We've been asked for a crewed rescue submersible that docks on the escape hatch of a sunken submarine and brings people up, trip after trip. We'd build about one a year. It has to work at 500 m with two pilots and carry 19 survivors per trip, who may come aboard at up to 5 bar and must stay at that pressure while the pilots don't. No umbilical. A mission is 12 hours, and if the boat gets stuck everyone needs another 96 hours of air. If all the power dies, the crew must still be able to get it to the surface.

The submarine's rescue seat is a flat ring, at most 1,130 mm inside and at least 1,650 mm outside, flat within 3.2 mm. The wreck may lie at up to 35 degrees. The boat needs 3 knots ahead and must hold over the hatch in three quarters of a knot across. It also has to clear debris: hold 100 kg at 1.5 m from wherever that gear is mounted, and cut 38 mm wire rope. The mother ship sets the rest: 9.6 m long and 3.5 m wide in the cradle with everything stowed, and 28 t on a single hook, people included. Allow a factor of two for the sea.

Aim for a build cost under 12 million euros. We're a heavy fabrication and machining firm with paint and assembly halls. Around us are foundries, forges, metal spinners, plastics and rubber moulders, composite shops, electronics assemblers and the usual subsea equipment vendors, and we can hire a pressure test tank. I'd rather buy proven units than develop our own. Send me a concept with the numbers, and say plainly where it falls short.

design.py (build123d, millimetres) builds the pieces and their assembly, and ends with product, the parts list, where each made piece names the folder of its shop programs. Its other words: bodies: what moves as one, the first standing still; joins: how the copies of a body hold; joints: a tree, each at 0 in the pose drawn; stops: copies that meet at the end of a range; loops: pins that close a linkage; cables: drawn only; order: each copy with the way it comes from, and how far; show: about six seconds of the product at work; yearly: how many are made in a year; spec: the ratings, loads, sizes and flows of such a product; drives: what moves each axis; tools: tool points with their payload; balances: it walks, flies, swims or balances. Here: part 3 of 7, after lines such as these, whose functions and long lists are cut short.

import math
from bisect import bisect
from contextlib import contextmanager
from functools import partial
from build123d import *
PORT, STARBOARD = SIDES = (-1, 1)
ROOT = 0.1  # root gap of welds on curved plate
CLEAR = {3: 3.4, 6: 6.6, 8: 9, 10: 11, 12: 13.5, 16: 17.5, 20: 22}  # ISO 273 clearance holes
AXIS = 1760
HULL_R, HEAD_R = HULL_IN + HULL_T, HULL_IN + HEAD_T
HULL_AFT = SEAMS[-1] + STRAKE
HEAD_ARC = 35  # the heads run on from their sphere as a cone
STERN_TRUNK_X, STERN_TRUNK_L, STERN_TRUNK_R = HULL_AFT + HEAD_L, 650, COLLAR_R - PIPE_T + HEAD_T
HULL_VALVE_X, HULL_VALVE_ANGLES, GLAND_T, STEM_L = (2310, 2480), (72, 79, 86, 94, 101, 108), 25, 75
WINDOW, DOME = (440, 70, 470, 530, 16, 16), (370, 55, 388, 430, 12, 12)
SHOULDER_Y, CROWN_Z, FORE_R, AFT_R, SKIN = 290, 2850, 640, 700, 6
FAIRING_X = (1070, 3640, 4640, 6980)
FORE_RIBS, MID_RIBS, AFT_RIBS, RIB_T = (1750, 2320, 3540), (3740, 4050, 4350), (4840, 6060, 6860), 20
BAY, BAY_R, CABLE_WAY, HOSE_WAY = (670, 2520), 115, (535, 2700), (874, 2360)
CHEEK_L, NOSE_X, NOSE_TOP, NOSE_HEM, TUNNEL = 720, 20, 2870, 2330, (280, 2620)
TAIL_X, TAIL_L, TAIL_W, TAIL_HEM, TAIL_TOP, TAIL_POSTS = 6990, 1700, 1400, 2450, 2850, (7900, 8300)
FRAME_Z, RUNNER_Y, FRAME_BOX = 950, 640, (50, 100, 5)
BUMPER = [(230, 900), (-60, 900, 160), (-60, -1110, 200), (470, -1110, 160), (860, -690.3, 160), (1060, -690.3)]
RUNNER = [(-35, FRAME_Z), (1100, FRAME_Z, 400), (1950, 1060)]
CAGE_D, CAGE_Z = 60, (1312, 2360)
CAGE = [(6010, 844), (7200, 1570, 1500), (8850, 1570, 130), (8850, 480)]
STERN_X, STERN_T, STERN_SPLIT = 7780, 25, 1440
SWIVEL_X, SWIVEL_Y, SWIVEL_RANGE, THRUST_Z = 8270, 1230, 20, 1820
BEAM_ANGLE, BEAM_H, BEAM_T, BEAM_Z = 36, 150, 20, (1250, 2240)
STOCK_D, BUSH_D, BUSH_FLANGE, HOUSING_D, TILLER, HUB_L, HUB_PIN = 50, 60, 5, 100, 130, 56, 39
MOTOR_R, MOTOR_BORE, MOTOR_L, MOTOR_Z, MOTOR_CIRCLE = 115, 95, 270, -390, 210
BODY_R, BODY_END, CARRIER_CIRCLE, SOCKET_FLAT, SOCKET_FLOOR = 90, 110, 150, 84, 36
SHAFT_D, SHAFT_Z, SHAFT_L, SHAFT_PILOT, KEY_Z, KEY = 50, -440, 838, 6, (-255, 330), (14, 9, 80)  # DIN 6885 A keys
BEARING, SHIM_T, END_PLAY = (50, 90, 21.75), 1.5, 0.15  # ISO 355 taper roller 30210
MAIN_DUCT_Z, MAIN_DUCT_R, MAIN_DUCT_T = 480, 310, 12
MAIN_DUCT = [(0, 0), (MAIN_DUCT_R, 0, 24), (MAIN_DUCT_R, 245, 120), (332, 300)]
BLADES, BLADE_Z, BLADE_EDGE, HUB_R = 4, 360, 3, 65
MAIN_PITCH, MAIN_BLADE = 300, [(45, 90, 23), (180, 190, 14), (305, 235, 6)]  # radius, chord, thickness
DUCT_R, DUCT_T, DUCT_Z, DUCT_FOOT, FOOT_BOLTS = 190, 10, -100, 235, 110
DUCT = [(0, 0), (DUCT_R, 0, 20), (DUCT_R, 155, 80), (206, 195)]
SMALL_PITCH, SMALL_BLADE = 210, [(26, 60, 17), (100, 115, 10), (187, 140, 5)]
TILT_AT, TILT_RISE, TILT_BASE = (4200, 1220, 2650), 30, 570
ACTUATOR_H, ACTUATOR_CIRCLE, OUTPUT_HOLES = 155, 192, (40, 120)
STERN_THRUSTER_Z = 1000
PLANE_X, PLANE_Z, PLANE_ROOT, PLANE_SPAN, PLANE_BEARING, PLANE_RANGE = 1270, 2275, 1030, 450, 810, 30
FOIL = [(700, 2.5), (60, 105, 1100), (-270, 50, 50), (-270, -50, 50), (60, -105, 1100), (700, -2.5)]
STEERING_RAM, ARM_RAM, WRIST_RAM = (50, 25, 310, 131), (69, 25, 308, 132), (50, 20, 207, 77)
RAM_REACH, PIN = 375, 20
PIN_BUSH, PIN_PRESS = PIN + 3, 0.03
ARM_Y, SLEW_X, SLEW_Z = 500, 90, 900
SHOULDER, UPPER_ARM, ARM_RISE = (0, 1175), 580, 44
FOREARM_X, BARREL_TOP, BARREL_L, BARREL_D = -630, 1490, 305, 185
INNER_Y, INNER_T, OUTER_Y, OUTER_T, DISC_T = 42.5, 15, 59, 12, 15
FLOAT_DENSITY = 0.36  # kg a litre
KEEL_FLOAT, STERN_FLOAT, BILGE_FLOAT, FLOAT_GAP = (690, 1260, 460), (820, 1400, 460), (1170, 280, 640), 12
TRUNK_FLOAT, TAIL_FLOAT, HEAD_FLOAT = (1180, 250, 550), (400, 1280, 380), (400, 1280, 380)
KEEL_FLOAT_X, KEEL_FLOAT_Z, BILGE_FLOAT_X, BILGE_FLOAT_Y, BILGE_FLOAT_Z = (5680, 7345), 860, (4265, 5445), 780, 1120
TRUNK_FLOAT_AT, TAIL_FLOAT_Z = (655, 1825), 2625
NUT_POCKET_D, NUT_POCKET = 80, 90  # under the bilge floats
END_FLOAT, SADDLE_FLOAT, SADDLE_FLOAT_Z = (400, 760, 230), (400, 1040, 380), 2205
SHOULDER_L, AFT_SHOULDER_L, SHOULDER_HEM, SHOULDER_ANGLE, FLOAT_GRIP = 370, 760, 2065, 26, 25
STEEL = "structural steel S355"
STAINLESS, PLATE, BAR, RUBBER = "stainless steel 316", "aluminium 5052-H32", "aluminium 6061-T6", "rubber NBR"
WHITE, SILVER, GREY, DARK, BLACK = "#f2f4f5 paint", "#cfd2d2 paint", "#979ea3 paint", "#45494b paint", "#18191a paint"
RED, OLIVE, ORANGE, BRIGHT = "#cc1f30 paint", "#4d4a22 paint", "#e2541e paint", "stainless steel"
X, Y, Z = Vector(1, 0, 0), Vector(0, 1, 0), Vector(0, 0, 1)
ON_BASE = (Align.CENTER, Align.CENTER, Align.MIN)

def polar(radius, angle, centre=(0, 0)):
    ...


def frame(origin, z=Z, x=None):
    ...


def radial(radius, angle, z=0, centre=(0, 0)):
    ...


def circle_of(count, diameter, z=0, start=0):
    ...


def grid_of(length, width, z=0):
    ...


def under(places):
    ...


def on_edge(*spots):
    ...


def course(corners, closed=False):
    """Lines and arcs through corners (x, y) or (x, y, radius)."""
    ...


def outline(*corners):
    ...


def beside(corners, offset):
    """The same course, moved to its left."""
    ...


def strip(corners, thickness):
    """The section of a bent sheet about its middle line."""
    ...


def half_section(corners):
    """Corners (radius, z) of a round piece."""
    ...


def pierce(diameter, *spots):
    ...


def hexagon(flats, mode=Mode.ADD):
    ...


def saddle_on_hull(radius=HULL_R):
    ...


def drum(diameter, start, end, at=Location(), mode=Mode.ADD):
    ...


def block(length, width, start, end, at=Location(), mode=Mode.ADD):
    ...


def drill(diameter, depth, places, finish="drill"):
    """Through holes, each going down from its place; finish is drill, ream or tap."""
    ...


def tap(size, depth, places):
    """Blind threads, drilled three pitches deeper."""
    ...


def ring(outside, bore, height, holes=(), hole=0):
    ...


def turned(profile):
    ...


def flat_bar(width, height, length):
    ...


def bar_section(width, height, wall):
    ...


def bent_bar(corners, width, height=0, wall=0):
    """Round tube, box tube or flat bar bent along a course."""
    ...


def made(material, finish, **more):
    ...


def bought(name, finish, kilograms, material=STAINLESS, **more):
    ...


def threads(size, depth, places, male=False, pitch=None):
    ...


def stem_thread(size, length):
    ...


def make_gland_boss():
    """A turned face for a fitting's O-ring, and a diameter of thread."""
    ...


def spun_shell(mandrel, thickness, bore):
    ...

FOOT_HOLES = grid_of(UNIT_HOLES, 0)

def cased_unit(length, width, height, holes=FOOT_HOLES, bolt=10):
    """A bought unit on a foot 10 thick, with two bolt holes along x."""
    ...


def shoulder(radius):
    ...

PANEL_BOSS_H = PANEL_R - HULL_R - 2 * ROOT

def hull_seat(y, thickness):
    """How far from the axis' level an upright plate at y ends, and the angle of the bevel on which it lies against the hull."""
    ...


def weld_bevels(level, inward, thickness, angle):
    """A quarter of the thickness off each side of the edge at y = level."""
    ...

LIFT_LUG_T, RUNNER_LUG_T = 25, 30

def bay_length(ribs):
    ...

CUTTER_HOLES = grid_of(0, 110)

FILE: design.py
@bought("hydraulic hook cutter for 38 mm wire rope, 200 bar", GREY, 28, threads=threads(12, 28, under(CUTTER_HOLES)))
def make_rope_cutter():
    hook = [(-55, 100), (65, 100), (45, 200, 40), (-20, 290, 10), (30, 330, 15), (10, 440, 50), (-200, 440, 60), (-340, 500, 8), (-290, 400, 30), (-140, 350, 30),
            (-130, 290, 20), (-290, 350, 8), (-200, 240, 60), (-60, 190, 30)]
    with BuildPart() as part:
        block(100, 160, 0, 60)
        drum(130, -75, 85, frame((0, 0, 120), X))
        extrude(Plane.XZ * outline(*hook), 22, both=True)
        for x, z in ((-20, 395), (-160, 395), (-150, 255), (0, 215)):
            drum(30, -30, 30, frame((x, 0, z), Y))
        tap(12, 28, under(CUTTER_HOLES))
    return part.part


@made(STEEL, RED)
def make_bumper():
    return bent_bar(BUMPER, *FRAME_BOX)


RUNNER_SLOPE = math.degrees(math.atan2(RUNNER[2][1] - RUNNER[1][1], RUNNER[2][0] - RUNNER[1][0]))
RUNNER_BOLTS = [Pos(*polar(run, RUNNER_SLOPE, RUNNER[1])) for run in (380, 780)]


@made(STEEL, RED)
def make_runner():
    width, height, wall = FRAME_BOX
    with BuildPart() as part:
        add(bent_bar(RUNNER, height, width, wall))
        drill(30, width, [Pos(0, 0, width / 2) * at for at in RUNNER_BOLTS])
    return part.part


@made(STEEL, RED)
def make_crush_sleeve():
    return ring(30, 21, FRAME_BOX[0])


RUNNER_LUG_Y = RUNNER_Y - FRAME_BOX[0] / 2 - 15


@made(STEEL, DARK)
def make_runner_lug():
    reach, angle = hull_seat(RUNNER_LUG_Y, RUNNER_LUG_T)
    top = AXIS - reach
    with BuildPart() as part:
        extrude(outline((1420, 945, 20), (1930, 1005, 20), (1930, top), (1420, top)), RUNNER_LUG_T / 2, both=True)
        weld_bevels(top, -1, RUNNER_LUG_T, angle)
        drill(20, 30, [Pos(0, 0, 15) * at for at in RUNNER_BOLTS], "tap")
    return part.part


ACTUATOR_HOLES = circle_of(4, ACTUATOR_CIRCLE, start=45)
SENSOR_HOLES = grid_of(340, 0)


@made(STEEL, RED)
def make_arm_shelf():
    with BuildPart() as part:
        extrude(outline((-160, -125, 20), (125, -125, 40), (125, 150, 20), (-160, 150, 20)), 20, -Z)
        drill(12, 20, ACTUATOR_HOLES, "tap")
    return part.part


@made(STEEL, RED)
def make_arm_brace():
    with BuildPart() as part:
        with BuildSketch():
            add(outline((60, 0), (200, 0), (480, 95, 30), (700, 95, 30), (760, 0), (860, 0), (760, 175, 30), (480, 175, 30), (60, 15)))
        extrude(amount=6, both=True)
    return part.part


@made(STEEL, SILVER)
def make_arm_guard():
    with BuildPart() as part:
        with BuildSketch():
            add(outline((125, 1130, 20), (225, 1020, 20), (480, 1185, 20), (405, 1255, 20)))
            with Locations((340, 1180)):
                SlotOverall(190, 40, rotation=26, mode=Mode.SUBTRACT)
        extrude(amount=4, both=True)
    return part.part


SONAR_AT, LOG_HEAD_D, LOG_DROP = Pos(-115, 45) * Rot(180, 0, 0), 130, 120


@made(STEEL, GREY)
def make_sensor_shelf():
    """To starboard the log's head passes through it; to port the camera stands on it and the sonar hangs under it."""
    with BuildPart() as part:
        with BuildSketch():
            RectangleRounded(390, 240, 15)
            pierce(LOG_HEAD_D + 6)
        extrude(amount=12)
        drill(10, 12, under(SENSOR_HOLES), "tap")
        drill(16, 12, [SONAR_AT], "tap")
    return part.part


@bought("Doppler log, altimeter and depth sensor 24 V 15 W", SILVER, 12, BAR)
def make_doppler_log():
    """Its transducers look down from below the bow frame."""
    with BuildPart() as part:
        add(cased_unit(280, 170, 170, SENSOR_HOLES))
        drum(LOG_HEAD_D, -LOG_DROP, 0)
    return part.part


@bought("subsea camera on its aiming head, 24 V 20 W", SILVER, 18, BAR)
def make_camera():
    with BuildPart() as part:
        add(cased_unit(290, 170, 160, SENSOR_HOLES))
        drum(90, 160, 200)
        drum(150, 200, 380)
        drum(100, -60, 150, frame((0, 60, 320), -X))
        drum(110, -95, 0, frame((0, 0, 300), Y))
    return part.part


@bought("scanning sonar head 24 V 12 W, M16 stem", DARK, 3, BAR, threads=stem_thread(16, 12))
def make_sonar():
    """Its head hangs below the bow frame, with a free view ahead and down."""
    return turned([(0, -12), (8, -12), (8, 0), (45, 0), (45, 115), (55, 115), (55, 165, 25), (0, 165)])


def on_stem(diameter, height, size=10, stem=12):
    """A round unit on a neck with a threaded stem."""
    neck = 0.8 * size
    return turned([(0, -stem), (size / 2, -stem), (size / 2, 0), (neck, 0), (neck, 10), (diameter / 2, 10), (diameter / 2, height, 12), (0, height)])


@bought("subsea wide-angle camera with ring light, 24 V 25 W, M16 stem", DARK, 1.1, BAR, threads=stem_thread(16, 20))
def make_skirt_camera():
    return on_stem(80, 110, 16, 20)


TRANSDUCERS = [radial(HULL_R, angle, 25) for angle in (75, -90, 105)]  # telephone upward and downward, and pinger


@bought("underwater telephone transducer 8 and 27 kHz, M10 stem", BLACK, 1, BAR, threads=stem_thread(10, 12))
def make_transducer():
    return on_stem(80, 90)


@bought("tracking and emergency pinger 37.5 kHz, with its own cell, M10 stem", BLACK, 0.4, BAR, threads=stem_thread(10, 12))
def make_pinger():
    return on_stem(45, 110)


@made(STEEL, RED)
def make_cage_rail():
    return bent_bar(CAGE, CAGE_D, wall=5)


COPE_Z, COPE_R, COPE_EAR = (CAGE_Z[1] - CAGE_Z[0]) / 2, CAGE_D / 2 + ROOT, 14


@made(STEEL, RED)
def make_cage_post():
    """Its ends are coped to the rails, which run along x."""
    with BuildPart() as part:
        with BuildSketch():
            bar_section(CAGE_D, 0, 5)
        extrude(amount=COPE_Z - COPE_EAR, both=True)
        for end in SIDES:
            drum(2 * COPE_R, -CAGE_D, CAGE_D, frame(Z * end * COPE_Z, X), Mode.SUBTRACT)
    return part.part


TAB_HOLES = [Pos(-130, 42), Pos(-210, 42)]
CAGE_POSTS = [frame(course(CAGE)[run] @ part, Z, course(CAGE)[run] % part) for run, part in ((1, 0.25), (2, 0.36), (4, 0.9))]
TAB_POST = (Rot(0, 0, -BEAM_ANGLE) * Pos(CAGE_POSTS[1].position - (SWIVEL_X, SWIVEL_Y))).position


EAR_T, EAR_HOLES = 15, [Pos(TAB_POST.X - back, TAB_POST.Y - inward) for back, inward in ((40, 90), (90, 50))]


@made(STEEL, RED)
def make_cage_ear():
    """Drawn on the starboard beam: x runs out along it to the swivel. It is short, and so passes the swivel when the cage is drawn off."""
    x, y = TAB_POST.X, TAB_POST.Y
    with BuildPart() as part:
        with BuildSketch():
            add(outline((x - 130, y - 50, 15), (x - 35, y - 125, 15), (x + 20, y - 18), (x - 22, y + 16)))
            pierce(CAGE_D + 2 * ROOT, (x, y))
        extrude(amount=EAR_T)
        drill(12, EAR_T, under(EAR_HOLES), "tap")
    return part.part


@made(STEEL, GREY)
def make_cage_tab():
    """Bolted to the beam and to the cage's ear."""
    x, y = TAB_POST.X, TAB_POST.Y
    with BuildPart() as part:
        with BuildSketch():
            add(outline((-250, 20, 10), (-100, 20, 10), (x - 10, y - 88, 10), (x - 98, y - 18, 10)))
            pierce(CLEAR[12], *TAB_HOLES, *EAR_HOLES)
        extrude(amount=6, both=True)
    return part.part


# Floats. With them the boat displaces 27.5 t: its own 25.9 t and 21 people, or the ballast water that stands in for the survivors.

KEEL_RODS, BILGE_RODS, TRUNK_RODS, TAIL_RODS = grid_of(500, 600), grid_of(780, 0), grid_of(600, 0), grid_of(0, 520)
SADDLE_RODS, SADDLE_ROD_L = [Pos(160, 0) * rod for rod in grid_of(0, 420)], 515


def float_block(size, rods):
    with BuildPart() as part:
        Box(*size, align=ON_BASE)
        drill(CLEAR[16], size[2], under(rods))
    return part.part


def foam(size, finish, left=1):
    return bought("syntactic foam block {} x {} x {}, 750 m grade".format(*size), finish, left * math.prod(size) * FLOAT_DENSITY / 1e6, "ABS")


@foam(KEEL_FLOAT, DARK)
def make_keel_float():
    return float_block(KEEL_FLOAT, KEEL_RODS)


@foam(STERN_FLOAT, DARK)
def make_stern_float():
    return float_block(STERN_FLOAT, KEEL_RODS)


@foam(BILGE_FLOAT, DARK)
def make_bilge_float():
    with BuildPart() as part:
        add(float_block(BILGE_FLOAT, BILGE_RODS))
        for rod in BILGE_RODS:
            drum(NUT_POCKET_D, BILGE_FLOAT[2] - NUT_POCKET, BILGE_FLOAT[2], rod, Mode.SUBTRACT)
    return part.part


@foam(TRUNK_FLOAT, GREY)
def make_trunk_float():
    return float_block(TRUNK_FLOAT, TRUNK_RODS)


@foam(TAIL_FLOAT, GREY)
def make_tail_float():
    return float_block(TAIL_FLOAT, TAIL_RODS)


HEAD_FLOAT_X = TAIL_POSTS[0] - RIB_T / 2 - TAIL_FLOAT[2] - HEAD_FLOAT[2]


@foam(HEAD_FLOAT, GREY, left=0.87)
def make_head_float():
    with BuildPart() as part:
        add(float_block(HEAD_FLOAT, TAIL_RODS))
        with Locations((AXIS - TAIL_FLOAT_Z, 0, HULL_AFT - HEAD_FLOAT_X)):
            Sphere(HEAD_R + FLOAT_GAP, rotation=(0, 0, 180), mode=Mode.SUBTRACT)
    return part.part


@foam(END_FLOAT, GREY)
def make_end_float():
    return float_block(END_FLOAT, TAIL_RODS)


@foam(SADDLE_FLOAT, GREY, left=0.53)
def make_saddle_float():
    with BuildPart() as part:
        add(float_block(SADDLE_FLOAT, SADDLE_RODS))
        drum(2 * (STERN_TRUNK_R + FLOAT_GAP), 0, SADDLE_FLOAT[2], Pos(AXIS - SADDLE_FLOAT_Z, 0), Mode.SUBTRACT)
    return part.part


def boss_pockets(tops):
    for at in tops:
        for diameter, start, end in ((60, -60, 0), (CLEAR[10], 0, FLOAT_GRIP), (30, FLOAT_GRIP, 600)):
            drum(diameter, start, end, at, Mode.SUBTRACT)


def shoulder_fixings(length):
    return [radial(HULL_R + PANEL_BOSS_H, SHOULDER_ANGLE, end * length / 3, (0, AXIS)) for end in SIDES]


def shoulder_float(length, top=CROWN_Z):
    """Fills a bay between hull and fairing, outboard of the power pack or compensator."""
    with BuildPart() as part:
        with BuildSketch():
            add(outline((BAY[0], SHOULDER_HEM), (SHOULDER_Y + AFT_R, SHOULDER_HEM), (SHOULDER_Y + AFT_R, top), (BAY[0], top)))
            with Locations(shoulder(AFT_R)):
                Circle(AFT_R - 2 * SKIN, mode=Mode.INTERSECT)
            saddle_on_hull(HULL_R + SKIN)
            with Locations(polar(-100, SHOULDER_ANGLE, BAY)):
                SlotCenterToCenter(200, 2 * (BAY_R + SKIN), rotation=SHOULDER_ANGLE, mode=Mode.SUBTRACT)
        extrude(amount=length / 2, both=True)
        boss_pockets(shoulder_fixings(length))
    return part.part


@foam((SHOULDER_L, 310, 660), GREY, left=0.49)
def make_shoulder_float():
    return shoulder_float(SHOULDER_L)


@foam((AFT_SHOULDER_L, 290, 255), GREY, left=0.68)
def make_aft_shoulder_float():
    """Ends under the stern cage's upper rail."""
    return shoulder_float(AFT_SHOULDER_L, CAGE_Z[1] - 40)


def float_hanger(radius):
    top = AXIS - math.sqrt(radius ** 2 - 340 ** 2) + 10
    with BuildPart() as part:
        with BuildSketch():
            add(outline((-340, KEEL_FLOAT_Z), (340, KEEL_FLOAT_Z), (340, top), (-340, top)))
            saddle_on_hull(radius)
        extrude(amount=12.5, both=True)
        tap(16, 28, under(on_edge(*[(at.position.Y, KEEL_FLOAT_Z) for at in KEEL_RODS[:2]])))
    return part.part


def head_radius(x):
    run, arc = x - HULL_AFT, math.radians(HEAD_ARC)
    return math.sqrt(HEAD_R ** 2 - run ** 2) if run < HEAD_R * math.sin(arc) else (HEAD_R - run * math.sin(arc)) / math.cos(arc)


@made(STEEL, DARK)
def make_keel_hanger():
    return float_hanger(HULL_R)


@made(STEEL, DARK)
def make_head_hanger():
    return float_hanger(head_radius(KEEL_FLOAT_X[-1] + KEEL_RODS[0].position.X - 12.5))


@made(STEEL, DARK)
def make_cone_hanger():
    return float_hanger(head_radius(KEEL_FLOAT_X[-1] + KEEL_RODS[2].position.X - 12.5))


@made(STEEL, DARK)
def make_bilge_hanger():
    with BuildPart() as part:
        with BuildSketch():
            add(outline((640, BILGE_FLOAT_Z), (880, BILGE_FLOAT_Z), (880, BILGE_FLOAT_Z + 15), (700, 1280), (640, 1280)))
            saddle_on_hull()
        extrude(amount=12.5, both=True)
        tap(16, 28, under(on_edge((BILGE_FLOAT_Y, BILGE_FLOAT_Z))))
    return part.part


@made(STAINLESS, BRIGHT)
def make_float_washer():
    return ring(70, CLEAR[16], 6)


@bought("zinc anode 220 x 80 x 30 on a steel weld-on strap", "zinc steel", 4.2, "steel")
def make_anode():
    with BuildPart() as part:
        with BuildSketch():
            SlotOverall(220, 80)
        extrude(amount=30)
        block(270, 30, 0, 5)
    return part.part


# Stern frame

@made(STEEL, GREY)
def make_stern_frame():
    with BuildPart() as part:
        with BuildSketch():
            add(outline((150, STERN_SPLIT), (980, STERN_SPLIT), (980, 1560, 60), (900, 1660, 60), (900, 1980, 60), (980, 2080, 60), (980, 2410, 20), (150, 2410, 20)))
            add(outline((600, 1620, 40), (770, 1620, 40), (770, 2010, 40), (600, 2010, 40)), mode=Mode.SUBTRACT)
            add(outline((400, 2200, 30), (740, 2200, 30), (740, 2350, 30), (300, 2350, 30)), mode=Mode.SUBTRACT)
            saddle_on_hull(STERN_TRUNK_R)
        extrude(amount=STERN_T / 2, both=True)
        drill(16, STERN_T, [Pos(*TRUNK_FLOAT_AT, STERN_T / 2) * Rot(0, 0, 90) * at for at in TRUNK_RODS], "tap")
    return part.part


DUCT_BOLTS = grid_of(0, FOOT_BOLTS)
PUMPS, MOTOR_COMPENSATORS = ([Pos(side * y, z) for side in SIDES] for y, z in ((560, 1250), (440, 1260)))


@made(STEEL, RED)
def make_stern_plate():
    half = [(200, 880, 40), (400, 1130, 100), (980, 1130, 40), (980, STERN_SPLIT)]
    with BuildPart() as part:
        with BuildSketch():
            add(outline(*half, *[(-y, *rest) for y, *rest in half[::-1]]))
            saddle_on_hull(STERN_TRUNK_R)
        extrude(amount=STERN_T / 2, both=True)
        drill(CLEAR[12], STERN_T, [Pos(0, STERN_THRUSTER_Z, STERN_T / 2) * at for at in DUCT_BOLTS])
        drill(10, STERN_T, [Pos(0, 0, STERN_T / 2) * unit * Rot(0, 0, 90) * at for unit in PUMPS + MOTOR_COMPENSATORS for at in FOOT_HOLES], "tap")
    return part.part


@bought("sea water ballast pump 60 bar, with hydraulic motor and changeover valves", OLIVE, 38)
def make_ballast_pump():
    with BuildPart() as part:
        add(cased_unit(140, 140, 60))
        drum(130, -130, 130, frame((0, 0, 90), Y))
        drum(80, -170, 170, frame((0, 0, 90), Y))
    return part.part


def beam_root(offset):
    """Where a line that runs beside the beam's middle meets the stern frame."""
    angle = math.radians(BEAM_ANGLE)
    return (STERN_X + STERN_T / 2 - SWIVEL_X + offset * math.sin(angle)) / math.cos(angle), offset


@made(STEEL, SILVER)
def make_beam_flange():
    with BuildPart() as part:
        with BuildSketch():
            add(outline(beam_root(-72), (72, -72, 50), (72, 72, 50), beam_root(72)))
            pierce(HOUSING_D + 2 * ROOT)
        extrude(amount=BEAM_T / 2, both=True)
        drill(12, BEAM_T, [Pos(0, 0, BEAM_T / 2) * at for at in TAB_HOLES], "tap")
    return part.part


@made(STEEL, SILVER)
def make_beam_web():
    with BuildPart() as part:
        start, end = beam_root(10)[0], -HOUSING_D / 2
        extrude(outline((start, BEAM_T), (end, BEAM_T), (end, BEAM_H - BEAM_T), (start, BEAM_H - BEAM_T)), 10, both=True)
    return part.part


STIFFENERS, STIFFENER_W = (-500, -80), 58


@made(STEEL, WHITE)
def make_beam_stiffener():
    return flat_bar(STIFFENER_W, BEAM_H - 2 * BEAM_T, 12)


# Stocks, tillers and cylinders of the swivels and bow planes

STOCK_HOUSING = [(BUSH_D / 2 + 1, 0), (HOUSING_D / 2 - 1, 0), (HOUSING_D / 2, 1), (HOUSING_D / 2, BEAM_H - 1), (HOUSING_D / 2 - 1, BEAM_H), (BUSH_D / 2 + 1, BEAM_H),
                 (BUSH_D / 2, BEAM_H - 1), (BUSH_D / 2, 1)]
STOCK_BUSH = [(26, -BUSH_FLANGE), (40, -BUSH_FLANGE), (40, 0), (BUSH_D / 2 + 0.04, 0), (BUSH_D / 2 + 0.04, 48), (BUSH_D / 2 - 1, 50), (26, 50), (25.15, 49), (25.15, 1 - BUSH_FLANGE)]
TILLER_HUB = [(26, 0), (39, 0), (40, 1), (40, HUB_L - 1), (39, HUB_L), (26, HUB_L), (25.03, HUB_L - 1), (25.03, 1)]
CROSS_PIN = 16


@made(STAINLESS, WHITE)
def make_stock_housing():
    """A swivel's two housings are bored in line after welding."""
    return turned(STOCK_HOUSING)


@made("phosphor bronze", "bronze")
def make_stock_bush():
    """Water lubricated."""
    return turned(STOCK_BUSH)


def cross_hole(diameter, *heights):
    drill(CROSS_PIN, diameter, [radial(diameter / 2, 90, z) for z in heights], "ream")


@made(STAINLESS, BRIGHT)
def make_tiller_hub():
    with BuildPart() as part:
        revolve(half_section(TILLER_HUB), Axis.Z)
        cross_hole(80, HUB_PIN)
    return part.part


@made(STAINLESS, BRIGHT)
def make_tiller():
    with BuildPart() as part:
        with BuildSketch():
            add(outline((0, -32), (TILLER + 24, -24, 22), (TILLER + 24, 24, 22), (0, 32)))
            pierce(80 + 2 * ROOT)
        extrude(amount=10, both=True)
        drill(PIN_BUSH, 20, [Pos(TILLER, 0, 10)], "ream")
    return part.part


@bought("polymer plain bush 20 x 23 x 20, for use under water", "black plastic", 0.003, "acetal (POM)")
def make_tiller_bush():
    """Keeps the stainless pin off the stainless tiller"""
    return ring(PIN_BUSH, PIN + 0.1, 20)


def ram_lug(reach):
    with BuildPart() as part:
        extrude(outline((-24, -24, 20), (reach, -45), (reach, 45), (-24, 24, 20)), 10, both=True)
        drill(PIN + 0.2, 20, [Pos(0, 0, 10)], "ream")
    return part.part


SWIVEL_RAM_BASE = (Pos(SWIVEL_X, SWIVEL_Y) * Rot(0, 0, BEAM_ANGLE) * Pos(-RAM_REACH, -TILLER)).position


@made(STEEL, GREY)
def make_plane_ram_lug():
    return ram_lug(FORE_RIBS[0] - RIB_T / 2 - PLANE_X - RAM_REACH)


@made(STEEL, RED)
def make_swivel_ram_lug():
    return ram_lug(SWIVEL_RAM_BASE.X - STERN_X - STERN_T / 2)


STOCK_REACH = THRUST_Z - BEAM_Z[0] + BUSH_FLANGE + 1
SOCKET_PIN = 62


def stock(start, end, *pins):
    with BuildPart() as part:
        drum(STOCK_D, start, end)
        cross_hole(STOCK_D, *pins)
    return part.part


@made(STAINLESS, BRIGHT)
def make_lower_stock():
    return stock(SOCKET_FLOOR, STOCK_REACH + HUB_L, SOCKET_PIN, STOCK_REACH + HUB_L - HUB_PIN)

@made(STAINLESS, BRIGHT)
def make_upper_stock():
    return stock(SOCKET_FLOOR, STOCK_REACH, SOCKET_PIN)


@made(STAINLESS, DARK)
def make_stock_sleeve():
    """Carries the thruster's weight to the bush."""
    return ring(64, 51, THRUST_Z - BEAM_Z[0] - BEAM_H - BUSH_FLANGE - SOCKET_FLAT - 0.2)


PLANE_TILLER = PLANE_BEARING - BUSH_FLANGE - 0.2 - HUB_L
SPAR_START = PLANE_BEARING + BEAM_H + BUSH_FLANGE + 0.2
SPAR_D, SPAR_PIN, PLANE_TIP, FENCE_T = 76.2, SPAR_START + 25, PLANE_ROOT + PLANE_SPAN, 10


@made(STAINLESS, BRIGHT)
def make_plane_stock():
    return stock(PLANE_TILLER, PLANE_TIP + FENCE_T + 4, PLANE_TILLER + HUB_PIN, SPAR_PIN)


@made(BAR, BLACK)
def make_plane_spar():
    with BuildPart() as part:
        drum(SPAR_D, SPAR_START, PLANE_TIP)
        drum(STOCK_D + 0.2, SPAR_START, PLANE_TIP, mode=Mode.SUBTRACT)
        cross_hole(SPAR_D, SPAR_PIN)
    return part.part


def plane_fence(bore):
    with BuildPart() as part:
        with BuildSketch():
            add(outline((790, 0, 6), (70, 150, 1000), (-310, 75, 80), (-310, -75, 80), (70, -150, 1000)))
            pierce(bore)
        extrude(amount=FENCE_T)
    return part.part


@made(PLATE, BLACK)
def make_root_fence():
    return plane_fence(SPAR_D + 3 * ROOT)


@made(PLATE, BLACK)
def make_tip_fence():
    return plane_fence(STOCK_D + 1)


@made(PLATE, WHITE)
def make_plane_skin():
    with BuildPart() as part:
        extrude(strip(FOIL, 4), PLANE_SPAN)
    return part.part


CORE_GAP = 20  # keeps the foam from the fences' welds


@foam((820, 170, PLANE_SPAN - 2 * CORE_GAP), GREY, left=0.7)
def make_plane_core():
    with BuildPart() as part:
        with BuildSketch():
            add(outline((560, 18), *beside(FOIL, 6)[1:-1], (560, -18)))
            pierce(SPAR_D + 2 * ROOT)
        extrude(amount=PLANE_SPAN - 2 * CORE_GAP)
    return part.part


def ram_end(width, toward):
    """A cross tube of that width about y, or with none a fork for a 20 mm lug, whose far cheek is tapped."""
    about_y = Rot(-90, 0, 0)
    drum(38 if width else 44, -(width or 50) / 2, (width or 55) / 2, about_y)
    if width:
        drum(PIN + 0.2, -width, width, about_y, Mode.SUBTRACT)
    else:
        block(44, 52.5, min(0, 55 * toward), max(0, 55 * toward), Pos(0, 1.25))
        block(60, 21, -48, 48, mode=Mode.SUBTRACT)
        drum(PIN + 0.1, -12.5, 30, about_y, Mode.SUBTRACT)
        drum(16, -30, 0, about_y, Mode.SUBTRACT)


def ram_barrel(ram, width=0):
    barrel, rod, closed, _ = ram
    neck = 22 if width else 55
    with BuildPart() as part:
        drum(barrel, neck, closed - neck - 12)
        drum(30, 12 if width else 50, neck)
        drum(rod + 0.1, neck + 12, closed, mode=Mode.SUBTRACT)
        ram_end(width, 1)
    return part.part


def ram_rod(ram, width=0):
    _, rod, closed, _ = ram
    with BuildPart() as part:
        drum(rod, (34 if width else 67) - closed, -12 if width else -50)
        ram_end(width, -1)
    return part.part


FORK_THREAD = threads(16, 12.5, [frame((0, -12.5, 0), Y)])
STEERING = f"subsea hydraulic cylinder 40/25 x {STEERING_RAM[3]}, fork ends, with check valves, 100 bar reliefs and stroke sensor"
LIFTING = f"subsea hydraulic cylinder 60/25 x {ARM_RAM[3]}, bronze-bushed cross tubes, 200 bar, with load-holding valves"
WRISTING = f"subsea hydraulic cylinder 40/20 x {WRIST_RAM[3]}, bronze-bushed cross tubes, 200 bar, with load-holding valves"


@bought(STEERING, GREY, 2.6, threads=FORK_THREAD)
def make_steering_ram_barrel():
    return ram_barrel(STEERING_RAM)


@bought(STEERING, "chrome", 1.5, threads=FORK_THREAD)
def make_steering_ram_rod():
    return ram_rod(STEERING_RAM)


@bought(LIFTING, GREY, 4.2)
def make_arm_ram_barrel():
    return ram_barrel(ARM_RAM, 2 * OUTER_Y - OUTER_T - 1)


@bought(LIFTING, "chrome", 1.6)
def make_arm_ram_rod():
    return ram_rod(ARM_RAM, 2 * INNER_Y - INNER_T - 1)


@bought(WRISTING, GREY, 2)
def make_wrist_ram_barrel():
    return ram_barrel(WRIST_RAM, 2 * OUTER_Y - OUTER_T - 1)


@bought(WRISTING, "chrome", 0.8)
def make_wrist_ram_rod():
    return ram_rod(WRIST_RAM, 2 * INNER_Y - INNER_T - 1)


# Main thruster: z runs aft from the swivel. The motor runs in oil, which its compensator keeps 0.3 bar over the sea

BODY_Z = MOTOR_Z + MOTOR_L
BELL_Z, AFT_BEARING_Z, RESOLVER_SEAT = SHAFT_Z - 5, 84, 3
CONE_END = AFT_BEARING_Z + BEARING[2] + END_PLAY
SPIGOT, CUP_SEAT = MOTOR_BORE - 0.05, BEARING[1] / 2 - 0.02
CORD, RECESS, RECESS_R = 3, 2.4, MOTOR_BORE + 4  # face O-rings
MOTOR_CASE = [(RECESS_R, 0), (MOTOR_R - 1, 0), (MOTOR_R, 1), (MOTOR_R, MOTOR_L - 1), (MOTOR_R - 1, MOTOR_L), (RECESS_R, MOTOR_L), (RECESS_R, MOTOR_L - RECESS),
              (MOTOR_BORE + 0.5, MOTOR_L - RECESS), (MOTOR_BORE, MOTOR_L - RECESS - 0.5), (MOTOR_BORE, RECESS + 0.5), (MOTOR_BORE + 0.5, RECESS), (RECESS_R, RECESS)]
THRUSTER_BODY = [(31, BODY_Z - 12), (SPIGOT - 1, BODY_Z - 12), (SPIGOT, BODY_Z - 11), (SPIGOT, BODY_Z), (MOTOR_R, BODY_Z), (MOTOR_R, BODY_Z + 19), (MOTOR_R - 1, BODY_Z + 20), (BODY_R, BODY_Z + 20),
                 (BODY_R, BODY_END - 1), (BODY_R - 1, BODY_END), (54, BODY_END), (54, BODY_END - RECESS), (45.5, BODY_END - RECESS), (CUP_SEAT, BODY_END - RECESS - 0.5),
                 (CUP_SEAT, AFT_BEARING_Z), (38, AFT_BEARING_Z), (38, AFT_BEARING_Z - 4), (31, AFT_BEARING_Z - 4)]
MOTOR_BELL = [(50.5, BELL_Z), (MOTOR_R - 1, BELL_Z), (MOTOR_R, BELL_Z + 1), (MOTOR_R, MOTOR_Z), (SPIGOT, MOTOR_Z), (SPIGOT, MOTOR_Z + 11), (SPIGOT - 1, MOTOR_Z + 12), (38, MOTOR_Z + 12),
              (38, SHAFT_Z + BEARING[2]), (CUP_SEAT, SHAFT_Z + BEARING[2]), (CUP_SEAT, BELL_Z + RESOLVER_SEAT + 1), (46, BELL_Z + RESOLVER_SEAT), (50.02, BELL_Z + RESOLVER_SEAT), (50.02, BELL_Z + 0.5)]
CAP_Z = BELL_Z - 85
MOTOR_CAP = [(0, CAP_Z), (MOTOR_R - 2, CAP_Z), (MOTOR_R, CAP_Z + 2), (MOTOR_R, BELL_Z - 1), (MOTOR_R - 1, BELL_Z), (RECESS_R, BELL_Z), (RECESS_R, BELL_Z - RECESS),
             (85, BELL_Z - RECESS), (85, CAP_Z + 20), (0, CAP_Z + 20)]
CARRIER_SPIGOT = BODY_END - 8  # centres the seal in the bearing's bore
SEAL_CARRIER = [(41, CARRIER_SPIGOT), (44.5, CARRIER_SPIGOT), (CUP_SEAT - 0.05, CARRIER_SPIGOT + 0.5), (CUP_SEAT - 0.05, BODY_END), (BODY_R - 1, BODY_END), (BODY_R, BODY_END + 1), (BODY_R, 178), (BODY_R - 2, 180),
                (33, 180), (33, BODY_END + 12), (40, BODY_END + 12), (40, CARRIER_SPIGOT + 1)]
HUB_Z = (255, 400)
SEAL_SLEEVE = [(25.03, CONE_END), (29, CONE_END), (30, CONE_END + 2), (30, HUB_Z[0] - 1), (29.5, HUB_Z[0]),
               (27.4, HUB_Z[0]), (27.4, HUB_Z[0] - 4), (25.03, HUB_Z[0] - 4)]
PROPELLER_HUB = [(26, HUB_Z[0]), (50, HUB_Z[0]), (HUB_R, HUB_Z[0] + 30), (HUB_R, HUB_Z[1] - 1), (HUB_R - 1, HUB_Z[1]), (26, HUB_Z[1]), (25.03, HUB_Z[1] - 1), (25.03, HUB_Z[0] + 1)]
HUB_CONE = [(8.75, 0), (HUB_R - 1, 0), (HUB_R, 1), (HUB_R, 18), (24, 50), (15, 50), (15, 30), (8.75, 30)]
SHAFT_WASHER = [(25.5, 0), (31.5, 0), (32, 0.5), (32, RESOLVER_SEAT), (30.98, RESOLVER_SEAT), (30.98, SHAFT_PILOT + 9.5), (30.5, SHAFT_PILOT + 10), (8.75, SHAFT_PILOT + 10), (8.75, SHAFT_PILOT),
                (25.03, SHAFT_PILOT), (25.03, 0.5)]
OIL_INLET, OIL_BLEED = under([Pos(-60, 0, CAP_Z), Pos(75, 0, CAP_Z)])
CASE_DRAINS, BODY_DRAINS = ([radial(radius, side * 120, z) for side in SIDES] for radius, z in ((MOTOR_R, 18), (BODY_R, -56)))
MOTOR_HOLES = circle_of(6, MOTOR_CIRCLE, start=30)
CARRIER_HOLES = circle_of(4, CARRIER_CIRCLE, start=22)


@made(BAR, DARK)
def make_motor_case():
    with BuildPart() as part:
        revolve(half_section(MOTOR_CASE), Axis.Z)
        tap(8, 24, under(MOTOR_HOLES) + [Pos(0, 0, MOTOR_L) * at for at in MOTOR_HOLES])
        drill(12, MOTOR_R - MOTOR_BORE, CASE_DRAINS, "tap")
    return part.part


@made(BAR, DARK)
def make_thruster_body():
    """Takes the thrust bearing, and the two stocks in its sockets."""
    with BuildPart() as part:
        revolve(half_section(THRUSTER_BODY), Axis.Z)
        for angle in (0, 180):
            drum(80, SOCKET_FLAT, MOTOR_R, radial(0, angle), Mode.SUBTRACT)
            drum(STOCK_D + 0.06, SOCKET_FLOOR, MOTOR_R, radial(0, angle), Mode.SUBTRACT)
        drill(CROSS_PIN, 144, [frame((side * SOCKET_PIN, 72, 0), Y) for side in SIDES], "ream")
        drill(CLEAR[8], 20, under([Pos(0, 0, BODY_Z) * at for at in MOTOR_HOLES]))
        tap(12, 24, [Pos(0, 0, BODY_END) * at for at in CARRIER_HOLES])
        drill(12, BODY_R - THRUSTER_BODY[0][0], BODY_DRAINS, "tap")
    return part.part


@made(BAR, DARK)
def make_motor_bell():
    with BuildPart() as part:
        revolve(half_section(MOTOR_BELL), Axis.Z)
        drill(CLEAR[8], MOTOR_Z - BELL_Z, under([Pos(0, 0, BELL_Z) * at for at in MOTOR_HOLES]))
        drill(22, MOTOR_Z - BELL_Z + 12, under([Pos(68, 0, BELL_Z)]))
    return part.part


@made(BAR, DARK)
def make_motor_cap():
    with BuildPart() as part:
        revolve(half_section(MOTOR_CAP), Axis.Z)
        drill(CLEAR[8], BELL_Z - CAP_Z, under([Pos(0, 0, CAP_Z) * at for at in MOTOR_HOLES]))
        drill(24, 20, under([Pos(0, 0, CAP_Z)]), "tap")
        drill(12, 20, [OIL_INLET, OIL_BLEED], "tap")
    return part.part


MOTOR = "frameless brushless motor 190 x 230, 278 V 20 kW, 212 N m at 900 rpm, with Hall sensors and temperature switch"


def keyway(start, end):
    block(10, KEY[0] + 0.04, start, end, Pos(SHAFT_D / 2 - 1.2, 0), Mode.SUBTRACT)


@bought(MOTOR, "copper", 27, "steel")
def make_motor_stator():
    return ring(2 * MOTOR_BORE - 0.2, 123, 230)


@bought(MOTOR, "steel", 16, "steel")
def make_motor_rotor():
    with BuildPart() as part:
        drum(120, MOTOR_Z + 20, BODY_Z - 20)
        drum(64, SHAFT_Z + 20, BODY_Z - 20)
        drum(SHAFT_D + 0.06, SHAFT_Z, 0, mode=Mode.SUBTRACT)
        keyway(SHAFT_Z, 0)
    return part.part


SHAFT_STEPS = [(SHAFT_D + 0.02, SHAFT_Z - SHAFT_PILOT, CONE_END), (SHAFT_D - 0.02, CONE_END, SHAFT_Z + SHAFT_L)]  # m6 under the bearings


@made(STAINLESS, BRIGHT)
def make_propeller_shaft():
    with BuildPart() as part:
        for length in SHAFT_STEPS:
            drum(*length)
        with BuildSketch(*[radial(SHAFT_D / 2 - 5.5, 0, z) for z in KEY_Z]):
            SlotOverall(KEY[2], KEY[0])
        extrude(amount=KEY[1], mode=Mode.SUBTRACT)
        tap(16, 52, [Pos(0, 0, SHAFT_Z + SHAFT_L), *under([Pos(0, 0, SHAFT_Z - SHAFT_PILOT)])])
    return part.part


@bought("parallel key DIN6885 A 14 x 9 x 80, A4", BRIGHT, 0.076)
def make_shaft_key():
    with BuildPart() as part:
        with BuildSketch():
            SlotOverall(KEY[2], KEY[0])
        extrude(amount=KEY[1])
    return part.part


SPACER_Z = (BODY_Z - 20, CONE_END - 20 - SHIM_T)


@made(STAINLESS, BRIGHT)
def make_shaft_spacer():
    """Both ends are ground square."""
    return ring(59, 51, SPACER_Z[1] - SPACER_Z[0])


@bought("shim rings DIN988 50 x 62, A4, picked in steps of 0.05 to set the bearings' end play", BRIGHT, 0.013)
def make_bearing_shim():
    return ring(62, SHAFT_D + 0.1, SHIM_T)


@made(STAINLESS, BRIGHT)
def make_shaft_washer():
    """Centred on the shaft's end, it carries the resolver's rotor."""
    return turned(SHAFT_WASHER)


TAPER_BEARING = "taper roller bearing 30210, 50 x 90 x 21.75"
BEARING_BORE = 50  # bore
BEARING_OD = 90  # outside diameter
BEARING_T = 21.75  # width in all, back to back
BEARING_B = 20  # width of the inner ring
BEARING_CW = 17  # width of the outer ring
BEARING_RI = 1.5  # inner ring: corner radius at the back, smallest
BEARING_RO = 1.5  # outer ring: corner radius at the back, smallest
BEARING_ROLLER = 9.4  # roller diameter, middle
BEARING_N = 20  # rollers
BEARING_ANGLE = 15.996  # outer raceway from the axis
BEARING_LEAN = 14.12  # roller axis from the shaft's axis
BEARING_APEX = -127.99  # height where the cones meet
BEARING_S = 143.474  # from there to the roller's middle


@bought(TAPER_BEARING, "ground steel", 0.178, "bearing steel 100Cr6")
def make_bearing_outer_ring():
    slope = math.tan(math.radians(BEARING_ANGLE))
    with BuildPart() as ring:
        Cylinder(BEARING_OD / 2, BEARING_CW, align=(Align.CENTER, Align.CENTER, Align.MIN))
        fillet(ring.edges().filter_by(GeomType.CIRCLE).sort_by(Axis.Z)[0], BEARING_RO)
        Cone(0.04 - BEARING_APEX * slope, 0.04 + (BEARING_CW - BEARING_APEX) * slope, BEARING_CW, align=(Align.CENTER, Align.CENTER, Align.MIN), mode=Mode.SUBTRACT)
    return ring.part


@bought(TAPER_BEARING, "ground steel", 0.362, "bearing steel 100Cr6")
def make_bearing_inner_ring():
    half = math.radians(BEARING_ANGLE - BEARING_LEAN)  # the roller's own taper
    slope = math.tan(math.radians(BEARING_LEAN) - half)
    long = 0.68 * BEARING_B
    low, high = BEARING_T - 0.87 * BEARING_B, BEARING_T - 0.19 * BEARING_B  # the raceway lies between two ribs
    r_low, r_high = (low - BEARING_APEX) * slope + 0.05, (high - BEARING_APEX) * slope + 0.05
    cage = (BEARING_BORE + BEARING_OD) / 4 + 0.2 * BEARING_ROLLER
    flare = 0.41 * BEARING_B * math.tan(math.radians(BEARING_LEAN))
    with BuildPart() as ring:
        with Locations((0, 0, (low + high) / 2)):
            Cone(cage - flare, cage + flare, 0.82 * BEARING_B)
            Cone(cage - flare - 0.12 * BEARING_ROLLER, cage + flare - 0.12 * BEARING_ROLLER, 0.82 * BEARING_B, mode=Mode.SUBTRACT)
        with Locations(*[Rot(0, 0, 360 * k / BEARING_N) * Pos(0, 0, BEARING_APEX) * Rot(0, BEARING_LEAN, 0) * Pos(0, 0, BEARING_S) for k in range(BEARING_N)]):
            Cone((BEARING_S - long / 2) * math.tan(half), (BEARING_S + long / 2) * math.tan(half), long)
        with BuildSketch(Plane.XZ):
            Polygon((BEARING_BORE / 2, BEARING_T - BEARING_B), (r_low + 0.12 * BEARING_ROLLER, BEARING_T - BEARING_B), (r_low + 0.12 * BEARING_ROLLER, low), (r_low, low), (r_high, high),
                    (r_high + 0.35 * BEARING_ROLLER, high), (r_high + 0.35 * BEARING_ROLLER, BEARING_T), (BEARING_BORE / 2, BEARING_T), align=None)
        revolve(axis=Axis.Z)
        fillet(ring.edges().filter_by(GeomType.CIRCLE).group_by(Axis.Z)[-1].sort_by(SortBy.RADIUS)[0], BEARING_RI)
    return ring.part


RESOLVER = "frameless resolver 100 x 10, bore 62"


@bought(RESOLVER, "copper", 0.2, "steel")
def make_resolver_stator():
    return ring(100, 77, 10)


@bought(RESOLVER, "steel", 0.1, "steel")
def make_resolver_rotor():
    return ring(76, 62, 8)


@bought("rotary shaft seal 60 x 80 x 8, type A, FKM", "black rubber", 0.04, "rubber FKM")
def make_shaft_seal():
    return ring(80, 60, 8)


@made(STAINLESS, BRIGHT)
def make_seal_sleeve():
    return turned(SEAL_SLEEVE)


@made(BAR, DARK)
def make_seal_carrier():
    with BuildPart() as part:
        revolve(half_section(SEAL_CARRIER), Axis.Z)
        drill(CLEAR[12], 70, under([Pos(0, 0, BODY_END) * at for at in CARRIER_HOLES]))
    return part.part


@made(PLATE, BLACK)
def make_main_duct():
    return spun_shell(MAIN_DUCT, MAIN_DUCT_T, MAIN_DUCT_R - 6)


@made(PLATE, DARK)
def make_main_strut():
    with BuildPart() as part:
        extrude(outline((BODY_R, 116), (MAIN_DUCT_R - ROOT, 262), (MAIN_DUCT_R - ROOT, 312), (BODY_R + 40, 225), (BODY_R, 176)), 7.5, both=True)
    return part.part


@made(STAINLESS, BRIGHT)
def make_propeller_hub():
    with BuildPart() as part:
        revolve(half_section(PROPELLER_HUB), Axis.Z)
        keyway(*HUB_Z)
    return part.part


@made(STAINLESS, BRIGHT)
def make_hub_cone():
    return turned(HUB_CONE)


def blade_stations(sections, pitch):
    """For each section its radius, the end (y, z) of its chord, and its half thickness along the shaft. A left hand has a negative pitch."""
    for radius, chord, thickness in sections:
        angle = math.atan(pitch / (2 * math.pi * radius))
        yield radius, *polar(chord / 2, math.degrees(angle)), thickness / 2 / math.cos(angle)


def blade(sections, pitch, tip):
    """Along x. Its lens sections pull alike ahead and astern."""
    with BuildPart() as part:
        for radius, y, z, half in blade_stations(sections, pitch):
            with BuildSketch(Plane.YZ.offset(radius)):
                with BuildLine():
                    face, back = [ThreePointArc((-y, way * BLADE_EDGE / 2 - z), (0, way * half), (y, way * BLADE_EDGE / 2 + z)) for way in SIDES]
                    Line(face @ 0, back @ 0)
                    Line(face @ 1, back @ 1)
                make_face()
        loft()
        Cylinder(tip, 400, rotation=(0, 0, 180), mode=Mode.INTERSECT)
    return part.part


def main_blade(hand):
    """Four give 5.2 kN for 200 N m at 900 rpm."""
    with BuildPart() as part:
        add(blade(MAIN_BLADE, hand * MAIN_PITCH, MAIN_DUCT_R - 8))
        Cylinder(HUB_R + ROOT, 400, rotation=(0, 0, 180), mode=Mode.SUBTRACT)
    return part.part


@made(STAINLESS, BRIGHT)
def make_port_propeller_blade():
    return main_blade(PORT)


@made(STAINLESS, BRIGHT)
def make_starboard_propeller_blade():
    return main_blade(STARBOARD)


def fitting(flats, body, height, size, stem):
    """A hexagon on its seat, z = 0, with a round body above and a threaded stem below."""
    with BuildPart() as part:
        with BuildSketch():
            hexagon(flats)
        extrude(amount=round(flats / 3))
        drum(body, 0, height)
        drum(size, -stem, 0)
    return part.part


PLUG_H, VALVE_H, POD_STEM, STOP_VALVE_L, STOP_VALVE_GRIP = 50, 45, 65, 70, 20


@bought("subsea bulkhead connector M24, keyed, with face O-ring, 600 V 200 A", BRIGHT, 0.5, threads=stem_thread(24, 32))
def make_penetrator():
    return fitting(41, 34, PLUG_H, 24, 32)


@bought("hull penetrator M24 x 75 with face O-ring and a keyed plug at each end, 600 V, 70 bar", BRIGHT, 0.65, threads=stem_thread(24, STEM_L))
def make_hull_penetrator():
    return fitting(41, 34, PLUG_H, 24, STEM_L)


@bought("subsea pull-apart connector M24, 600 V 200 A, pressure balanced, parts at 150 N, pilot contact breaks first", BRIGHT, 0.55, threads=stem_thread(24, POD_STEM))
def make_pod_connector():
    return fitting(41, 34, PLUG_H, 24, POD_STEM)


@bought("through-hull fitting M24 x 75 with face O-ring and excess-flow valve, 350 bar", BRIGHT, 0.5, threads=stem_thread(24, STEM_L))
def make_hull_valve():
    return fitting(36, 32, VALVE_H, 24, STEM_L)


@bought("gas relief valve M24 x 75, 14 mm bore, opens 5.5 bar over the outside, tight against 70 bar", BRIGHT, 0.6, threads=stem_thread(24, STEM_L))
def make_relief_valve():
    return fitting(36, 34, 2 * VALVE_H, 24, STEM_L)


@bought("subsea pull-apart connector M24, 12 ways, 60 V 5 A, pressure balanced, parts at 60 N", BRIGHT, 0.45, threads=stem_thread(24, POD_STEM))
def make_control_connector():
    return fitting(41, 28, PLUG_H, 24, POD_STEM)


@bought("hull stop valve, ball type, M24 female, with lever, 350 bar", BRIGHT, 0.5, threads=threads(24, STOP_VALVE_GRIP, under([Pos()])))
def make_stop_valve():
    with BuildPart() as part:
        with BuildSketch():
            hexagon(36)
        extrude(amount=STOP_VALVE_L)
        drum(12, 0, 30, radial(0, 0, 45))
        block(4, 16, 35, 110, Pos(30, 0))
        drum(24, 0, STOP_VALVE_GRIP, mode=Mode.SUBTRACT)
    return part.part


@bought("sea water flood valve M24 with face O-ring, oil piloted, 100 bar", BRIGHT, 0.7, threads=stem_thread(24, GLAND_T))
def make_flood_valve():
    return fitting(36, 32, 2 * VALVE_H, 24, GLAND_T)


@bought("subsea tank vent valve M24, 24 V 8 W, shut without current, with a blow inlet and check valve", BRIGHT, 0.4, threads=stem_thread(24, GLAND_T))
def make_blow_valve():
    return fitting(36, 32, VALVE_H, 24, GLAND_T)


OIL_FITTING_H = 30


@bought("hose coupling M12 with face O-ring, 6 mm bore", BRIGHT, 0.04, threads=stem_thread(12, 14))
def make_oil_fitting():
    return fitting(19, 13, OIL_FITTING_H, 12, 14)


@bought("socket screw plug M12, sealed in its thread", BRIGHT, 0.01, threads=stem_thread(12, 12))
def make_oil_plug():
    with BuildPart() as part:
        drum(12, -12, 2)
        hex_socket(6, 2, 5)
    return part.part


MOTOR_COMPENSATOR_L = 200


@bought("spring-loaded oil compensator 1 l, 0.3 bar, with fill coupling and level rod", DARK, 3.5, BAR)
def make_motor_compensator():
    with BuildPart() as part:
        add(cased_unit(120, 120, 30))
        drum(110, 30, MOTOR_COMPENSATOR_L)
    return part.part


@made(PLATE, WHITE)
def make_air_tank_boss():
    return make_gland_boss()


# Auxiliary thruster: z runs toward the motor, the foot lies toward +x

MOUNT_Z = (25, 85)
MOTOR_MOUNT = [(30, MOUNT_Z[0]), (60, MOUNT_Z[0]), (70, MOUNT_Z[0] + 10), (70, MOUNT_Z[1] - 1), (69, MOUNT_Z[1]), (41, MOUNT_Z[1]), (40.05, MOUNT_Z[1] - 1), (40.05, 65), (30, 65)]
MOUNT_HOLES = circle_of(4, 112, start=45)
PISTON_MOTOR = "bent-axis hydraulic piston motor 16 cm3, 200 bar, 48 N m, with shaft seal and case drain"


@made(PLATE, BLACK)
def make_small_duct():
    return spun_shell(DUCT, DUCT_T, DUCT_R - 3)


@made(PLATE, BLACK)
def make_small_strut():
    with BuildPart() as part:
        extrude(outline((70, 38), (DUCT_R - ROOT, 2), (DUCT_R - ROOT, 38), (150, 80), (70, 80)), 5, both=True)
    return part.part


@made(BAR, BLACK)
def make_motor_mount():
    with BuildPart() as part:
        revolve(half_section(MOTOR_MOUNT), Axis.Z)
        tap(10, 22, [Pos(0, 0, MOUNT_Z[1]) * at for at in MOUNT_HOLES])
    return part.part


FOOT_THREADS = [frame((DUCT_FOOT, side * FOOT_BOLTS / 2, 0), X) for side in SIDES]


@made(PLATE, BLACK)
def make_duct_foot():
    with BuildPart() as part:
        with BuildSketch():
            add(outline((150, -85), (DUCT_FOOT, -72), (DUCT_FOOT, 72), (150, 85)))
            pierce(2 * (DUCT_R + DUCT_T + ROOT))
        extrude(amount=20, both=True)
        tap(12, 24, FOOT_THREADS)
    return part.part


@bought(PISTON_MOTOR, OLIVE, 8, "steel")
def make_piston_motor():
    with BuildPart() as part:
        block(104, 104, 0, 14)
        drum(80, -18, 0)
        drum(88, 14, 150)
        drum(96, -15, 110, Pos(0, 0, 140) * Rot(12, 0, 0))
        drum(50, -58, 58, Pos(0, -18, 222) * Rot(0, 90, 0))
        drum(25.1, -18, 100, mode=Mode.SUBTRACT)
        drill(CLEAR[10], 14, under(MOUNT_HOLES))
    return part.part


PROPELLER_Z = (-75, -5)


@bought(PISTON_MOTOR, "steel", 1.1, threads=threads(10, 26, under([Pos(0, 0, PROPELLER_Z[0] + 1)])))
def make_piston_motor_shaft():
    with BuildPart() as part:
        drum(25, PROPELLER_Z[0] + 1, MOUNT_Z[1] + 100)
        drum(40, PROPELLER_Z[1], MOUNT_Z[1] - 18.1)
        block(7, 8, PROPELLER_Z[0] + 8, PROPELLER_Z[1] - 6, Pos(12, 0))
        tap(10, 26, under([Pos(0, 0, PROPELLER_Z[0] + 1)]))
    return part.part


SMALL_BLADES = [Pos(0, 0, sum(PROPELLER_Z) / 2) * Rot(0, 0, angle) for angle in (60, 180, 300)]
SMALL_KEYWAY = (8.2, 16)


@made(STAINLESS, BRIGHT)
def make_small_propeller():
    """1.7 kN for 39 N m and 20 l/min at 1,250 rpm."""
    with BuildPart() as part:
        drum(76, *PROPELLER_Z)
        with Locations(*SMALL_BLADES):
            add(blade(SMALL_BLADE, SMALL_PITCH, DUCT_R - 6))
        drill(25.03, PROPELLER_Z[1] - PROPELLER_Z[0], [Pos(0, 0, PROPELLER_Z[1])], "ream")
        block(SMALL_KEYWAY[1], SMALL_KEYWAY[0], *PROPELLER_Z, Pos(SMALL_KEYWAY[1] / 2, 0), Mode.SUBTRACT)
    return part.part


@made(STAINLESS, BRIGHT)
def make_propeller_washer():
    return ring(56, CLEAR[10], 5)


POST_TOP = TUNNEL[1] + 106


@made(STEEL, GREY)
def make_bow_thruster_post():
    with BuildPart() as part:
        with BuildSketch():
            add(outline((-90, 2200), (90, 2200), (45, POST_TOP), (-45, POST_TOP)))
            saddle_on_hull(WINDOW[3])
        extrude(amount=STERN_T)
        drill(CLEAR[12], STERN_T, under([Pos(0, TUNNEL[1]) * at for at in DUCT_BOLTS]))
    return part.part


ROTARY = "subsea helical rotary actuator 900 N m, 120 degrees, 200 bar, with output bearings, load-holding valves and angle sensor"
OUTPUT = grid_of(*OUTPUT_HOLES)


def rotary_output(diameter, holes, size):
    """The flange's face is z = 0."""
    with BuildPart() as part:
        drum(diameter, -28, 0)
        drum(diameter / 2, -60, -28)
        tap(size, 18, holes)
    return part.part


@bought(ROTARY, GREY, 14)
def make_rotary_actuator():
    with BuildPart() as part:
        drum(220, 0, 16)
        drum(160, 16, ACTUATOR_H - 28.1)
        drum(75.1, ACTUATOR_H - 60, ACTUATOR_H, mode=Mode.SUBTRACT)
        drill(CLEAR[12], 16, under(ACTUATOR_HOLES))
    return part.part


@bought(ROTARY, BRIGHT, 5, threads=threads(10, 18, OUTPUT))
def make_rotary_output():
    return rotary_output(150, OUTPUT, 10)


@made(STEEL, GREY)
def make_tilt_bracket():
    with BuildPart() as part:
        with BuildSketch():
            Rectangle(bay_length(MID_RIBS[1:]), 200)
        extrude(amount=-20)
        drill(12, 20, ACTUATOR_HOLES, "tap")
    return part.part


TRUNNION_L = TILT_BASE - ACTUATOR_H - DUCT_FOOT - 15
TRUNNION = [(0, 0), (74, 0), (75, 1), (75, 14), (74, 15), (38, 15), (35, 18), (35, TRUNNION_L - 1), (34, TRUNNION_L), (0, TRUNNION_L)]


@made(STAINLESS, BRIGHT)
def make_trunnion():
    with BuildPart() as part:
        revolve(half_section(TRUNNION), Axis.Z)
        drill(CLEAR[10], 15, under(OUTPUT))
    return part.part


@made(STAINLESS, BRIGHT)
def make_trunnion_plate():
    with BuildPart() as part:
        with BuildSketch():
            SlotOverall(FOOT_BOLTS + 36, 84, rotation=90)
        extrude(amount=15)
        drill(CLEAR[12], 15, under(DUCT_BOLTS))
    return part.part


PLANE_BRACKET_Y = 860


@made(STEEL, GREY)
def make_plane_bracket():
    start, end = FAIRING_X[0] + RIB_T, FORE_RIBS[0] - RIB_T / 2
    with BuildPart() as part:
        with BuildSketch():
            add(outline((start, 2215), (PLANE_X - 60, 2190), (PLANE_X + 120, 2190), (end, 2320), (end, 2400), (start, 2400)))
            pierce(HOUSING_D + 2 * ROOT, (PLANE_X, PLANE_Z))
        extrude(amount=12.5, both=True)
    return part.part


# Manipulator: inner links carry the bushes and rod pins, outer links the pivot bolts

ELBOW = polar(UPPER_ARM, 180 - ARM_RISE, SHOULDER)
YOKE_Z, FOREARM_Z = SLEW_Z + ACTUATOR_H + DISC_T, BARREL_TOP - BARREL_L - DISC_T
ARM_BUSH = [(10.5, -2.8), (18, -2.8), (18, 0), (12.52, 0), (12.52, 14), (12, 15), (10.5, 15), (10.1, 14.6), (10.1, -2.4)]


def inner_cheek(corners, crank):
    with BuildPart() as part:
        extrude(outline(*corners), INNER_T / 2, both=True)
        drill(25, INNER_T, [Pos(0, 0, INNER_T / 2)], "ream")
        drill(PIN - PIN_PRESS, INNER_T, [Pos(*crank, INNER_T / 2)], "ream")
    return part.part
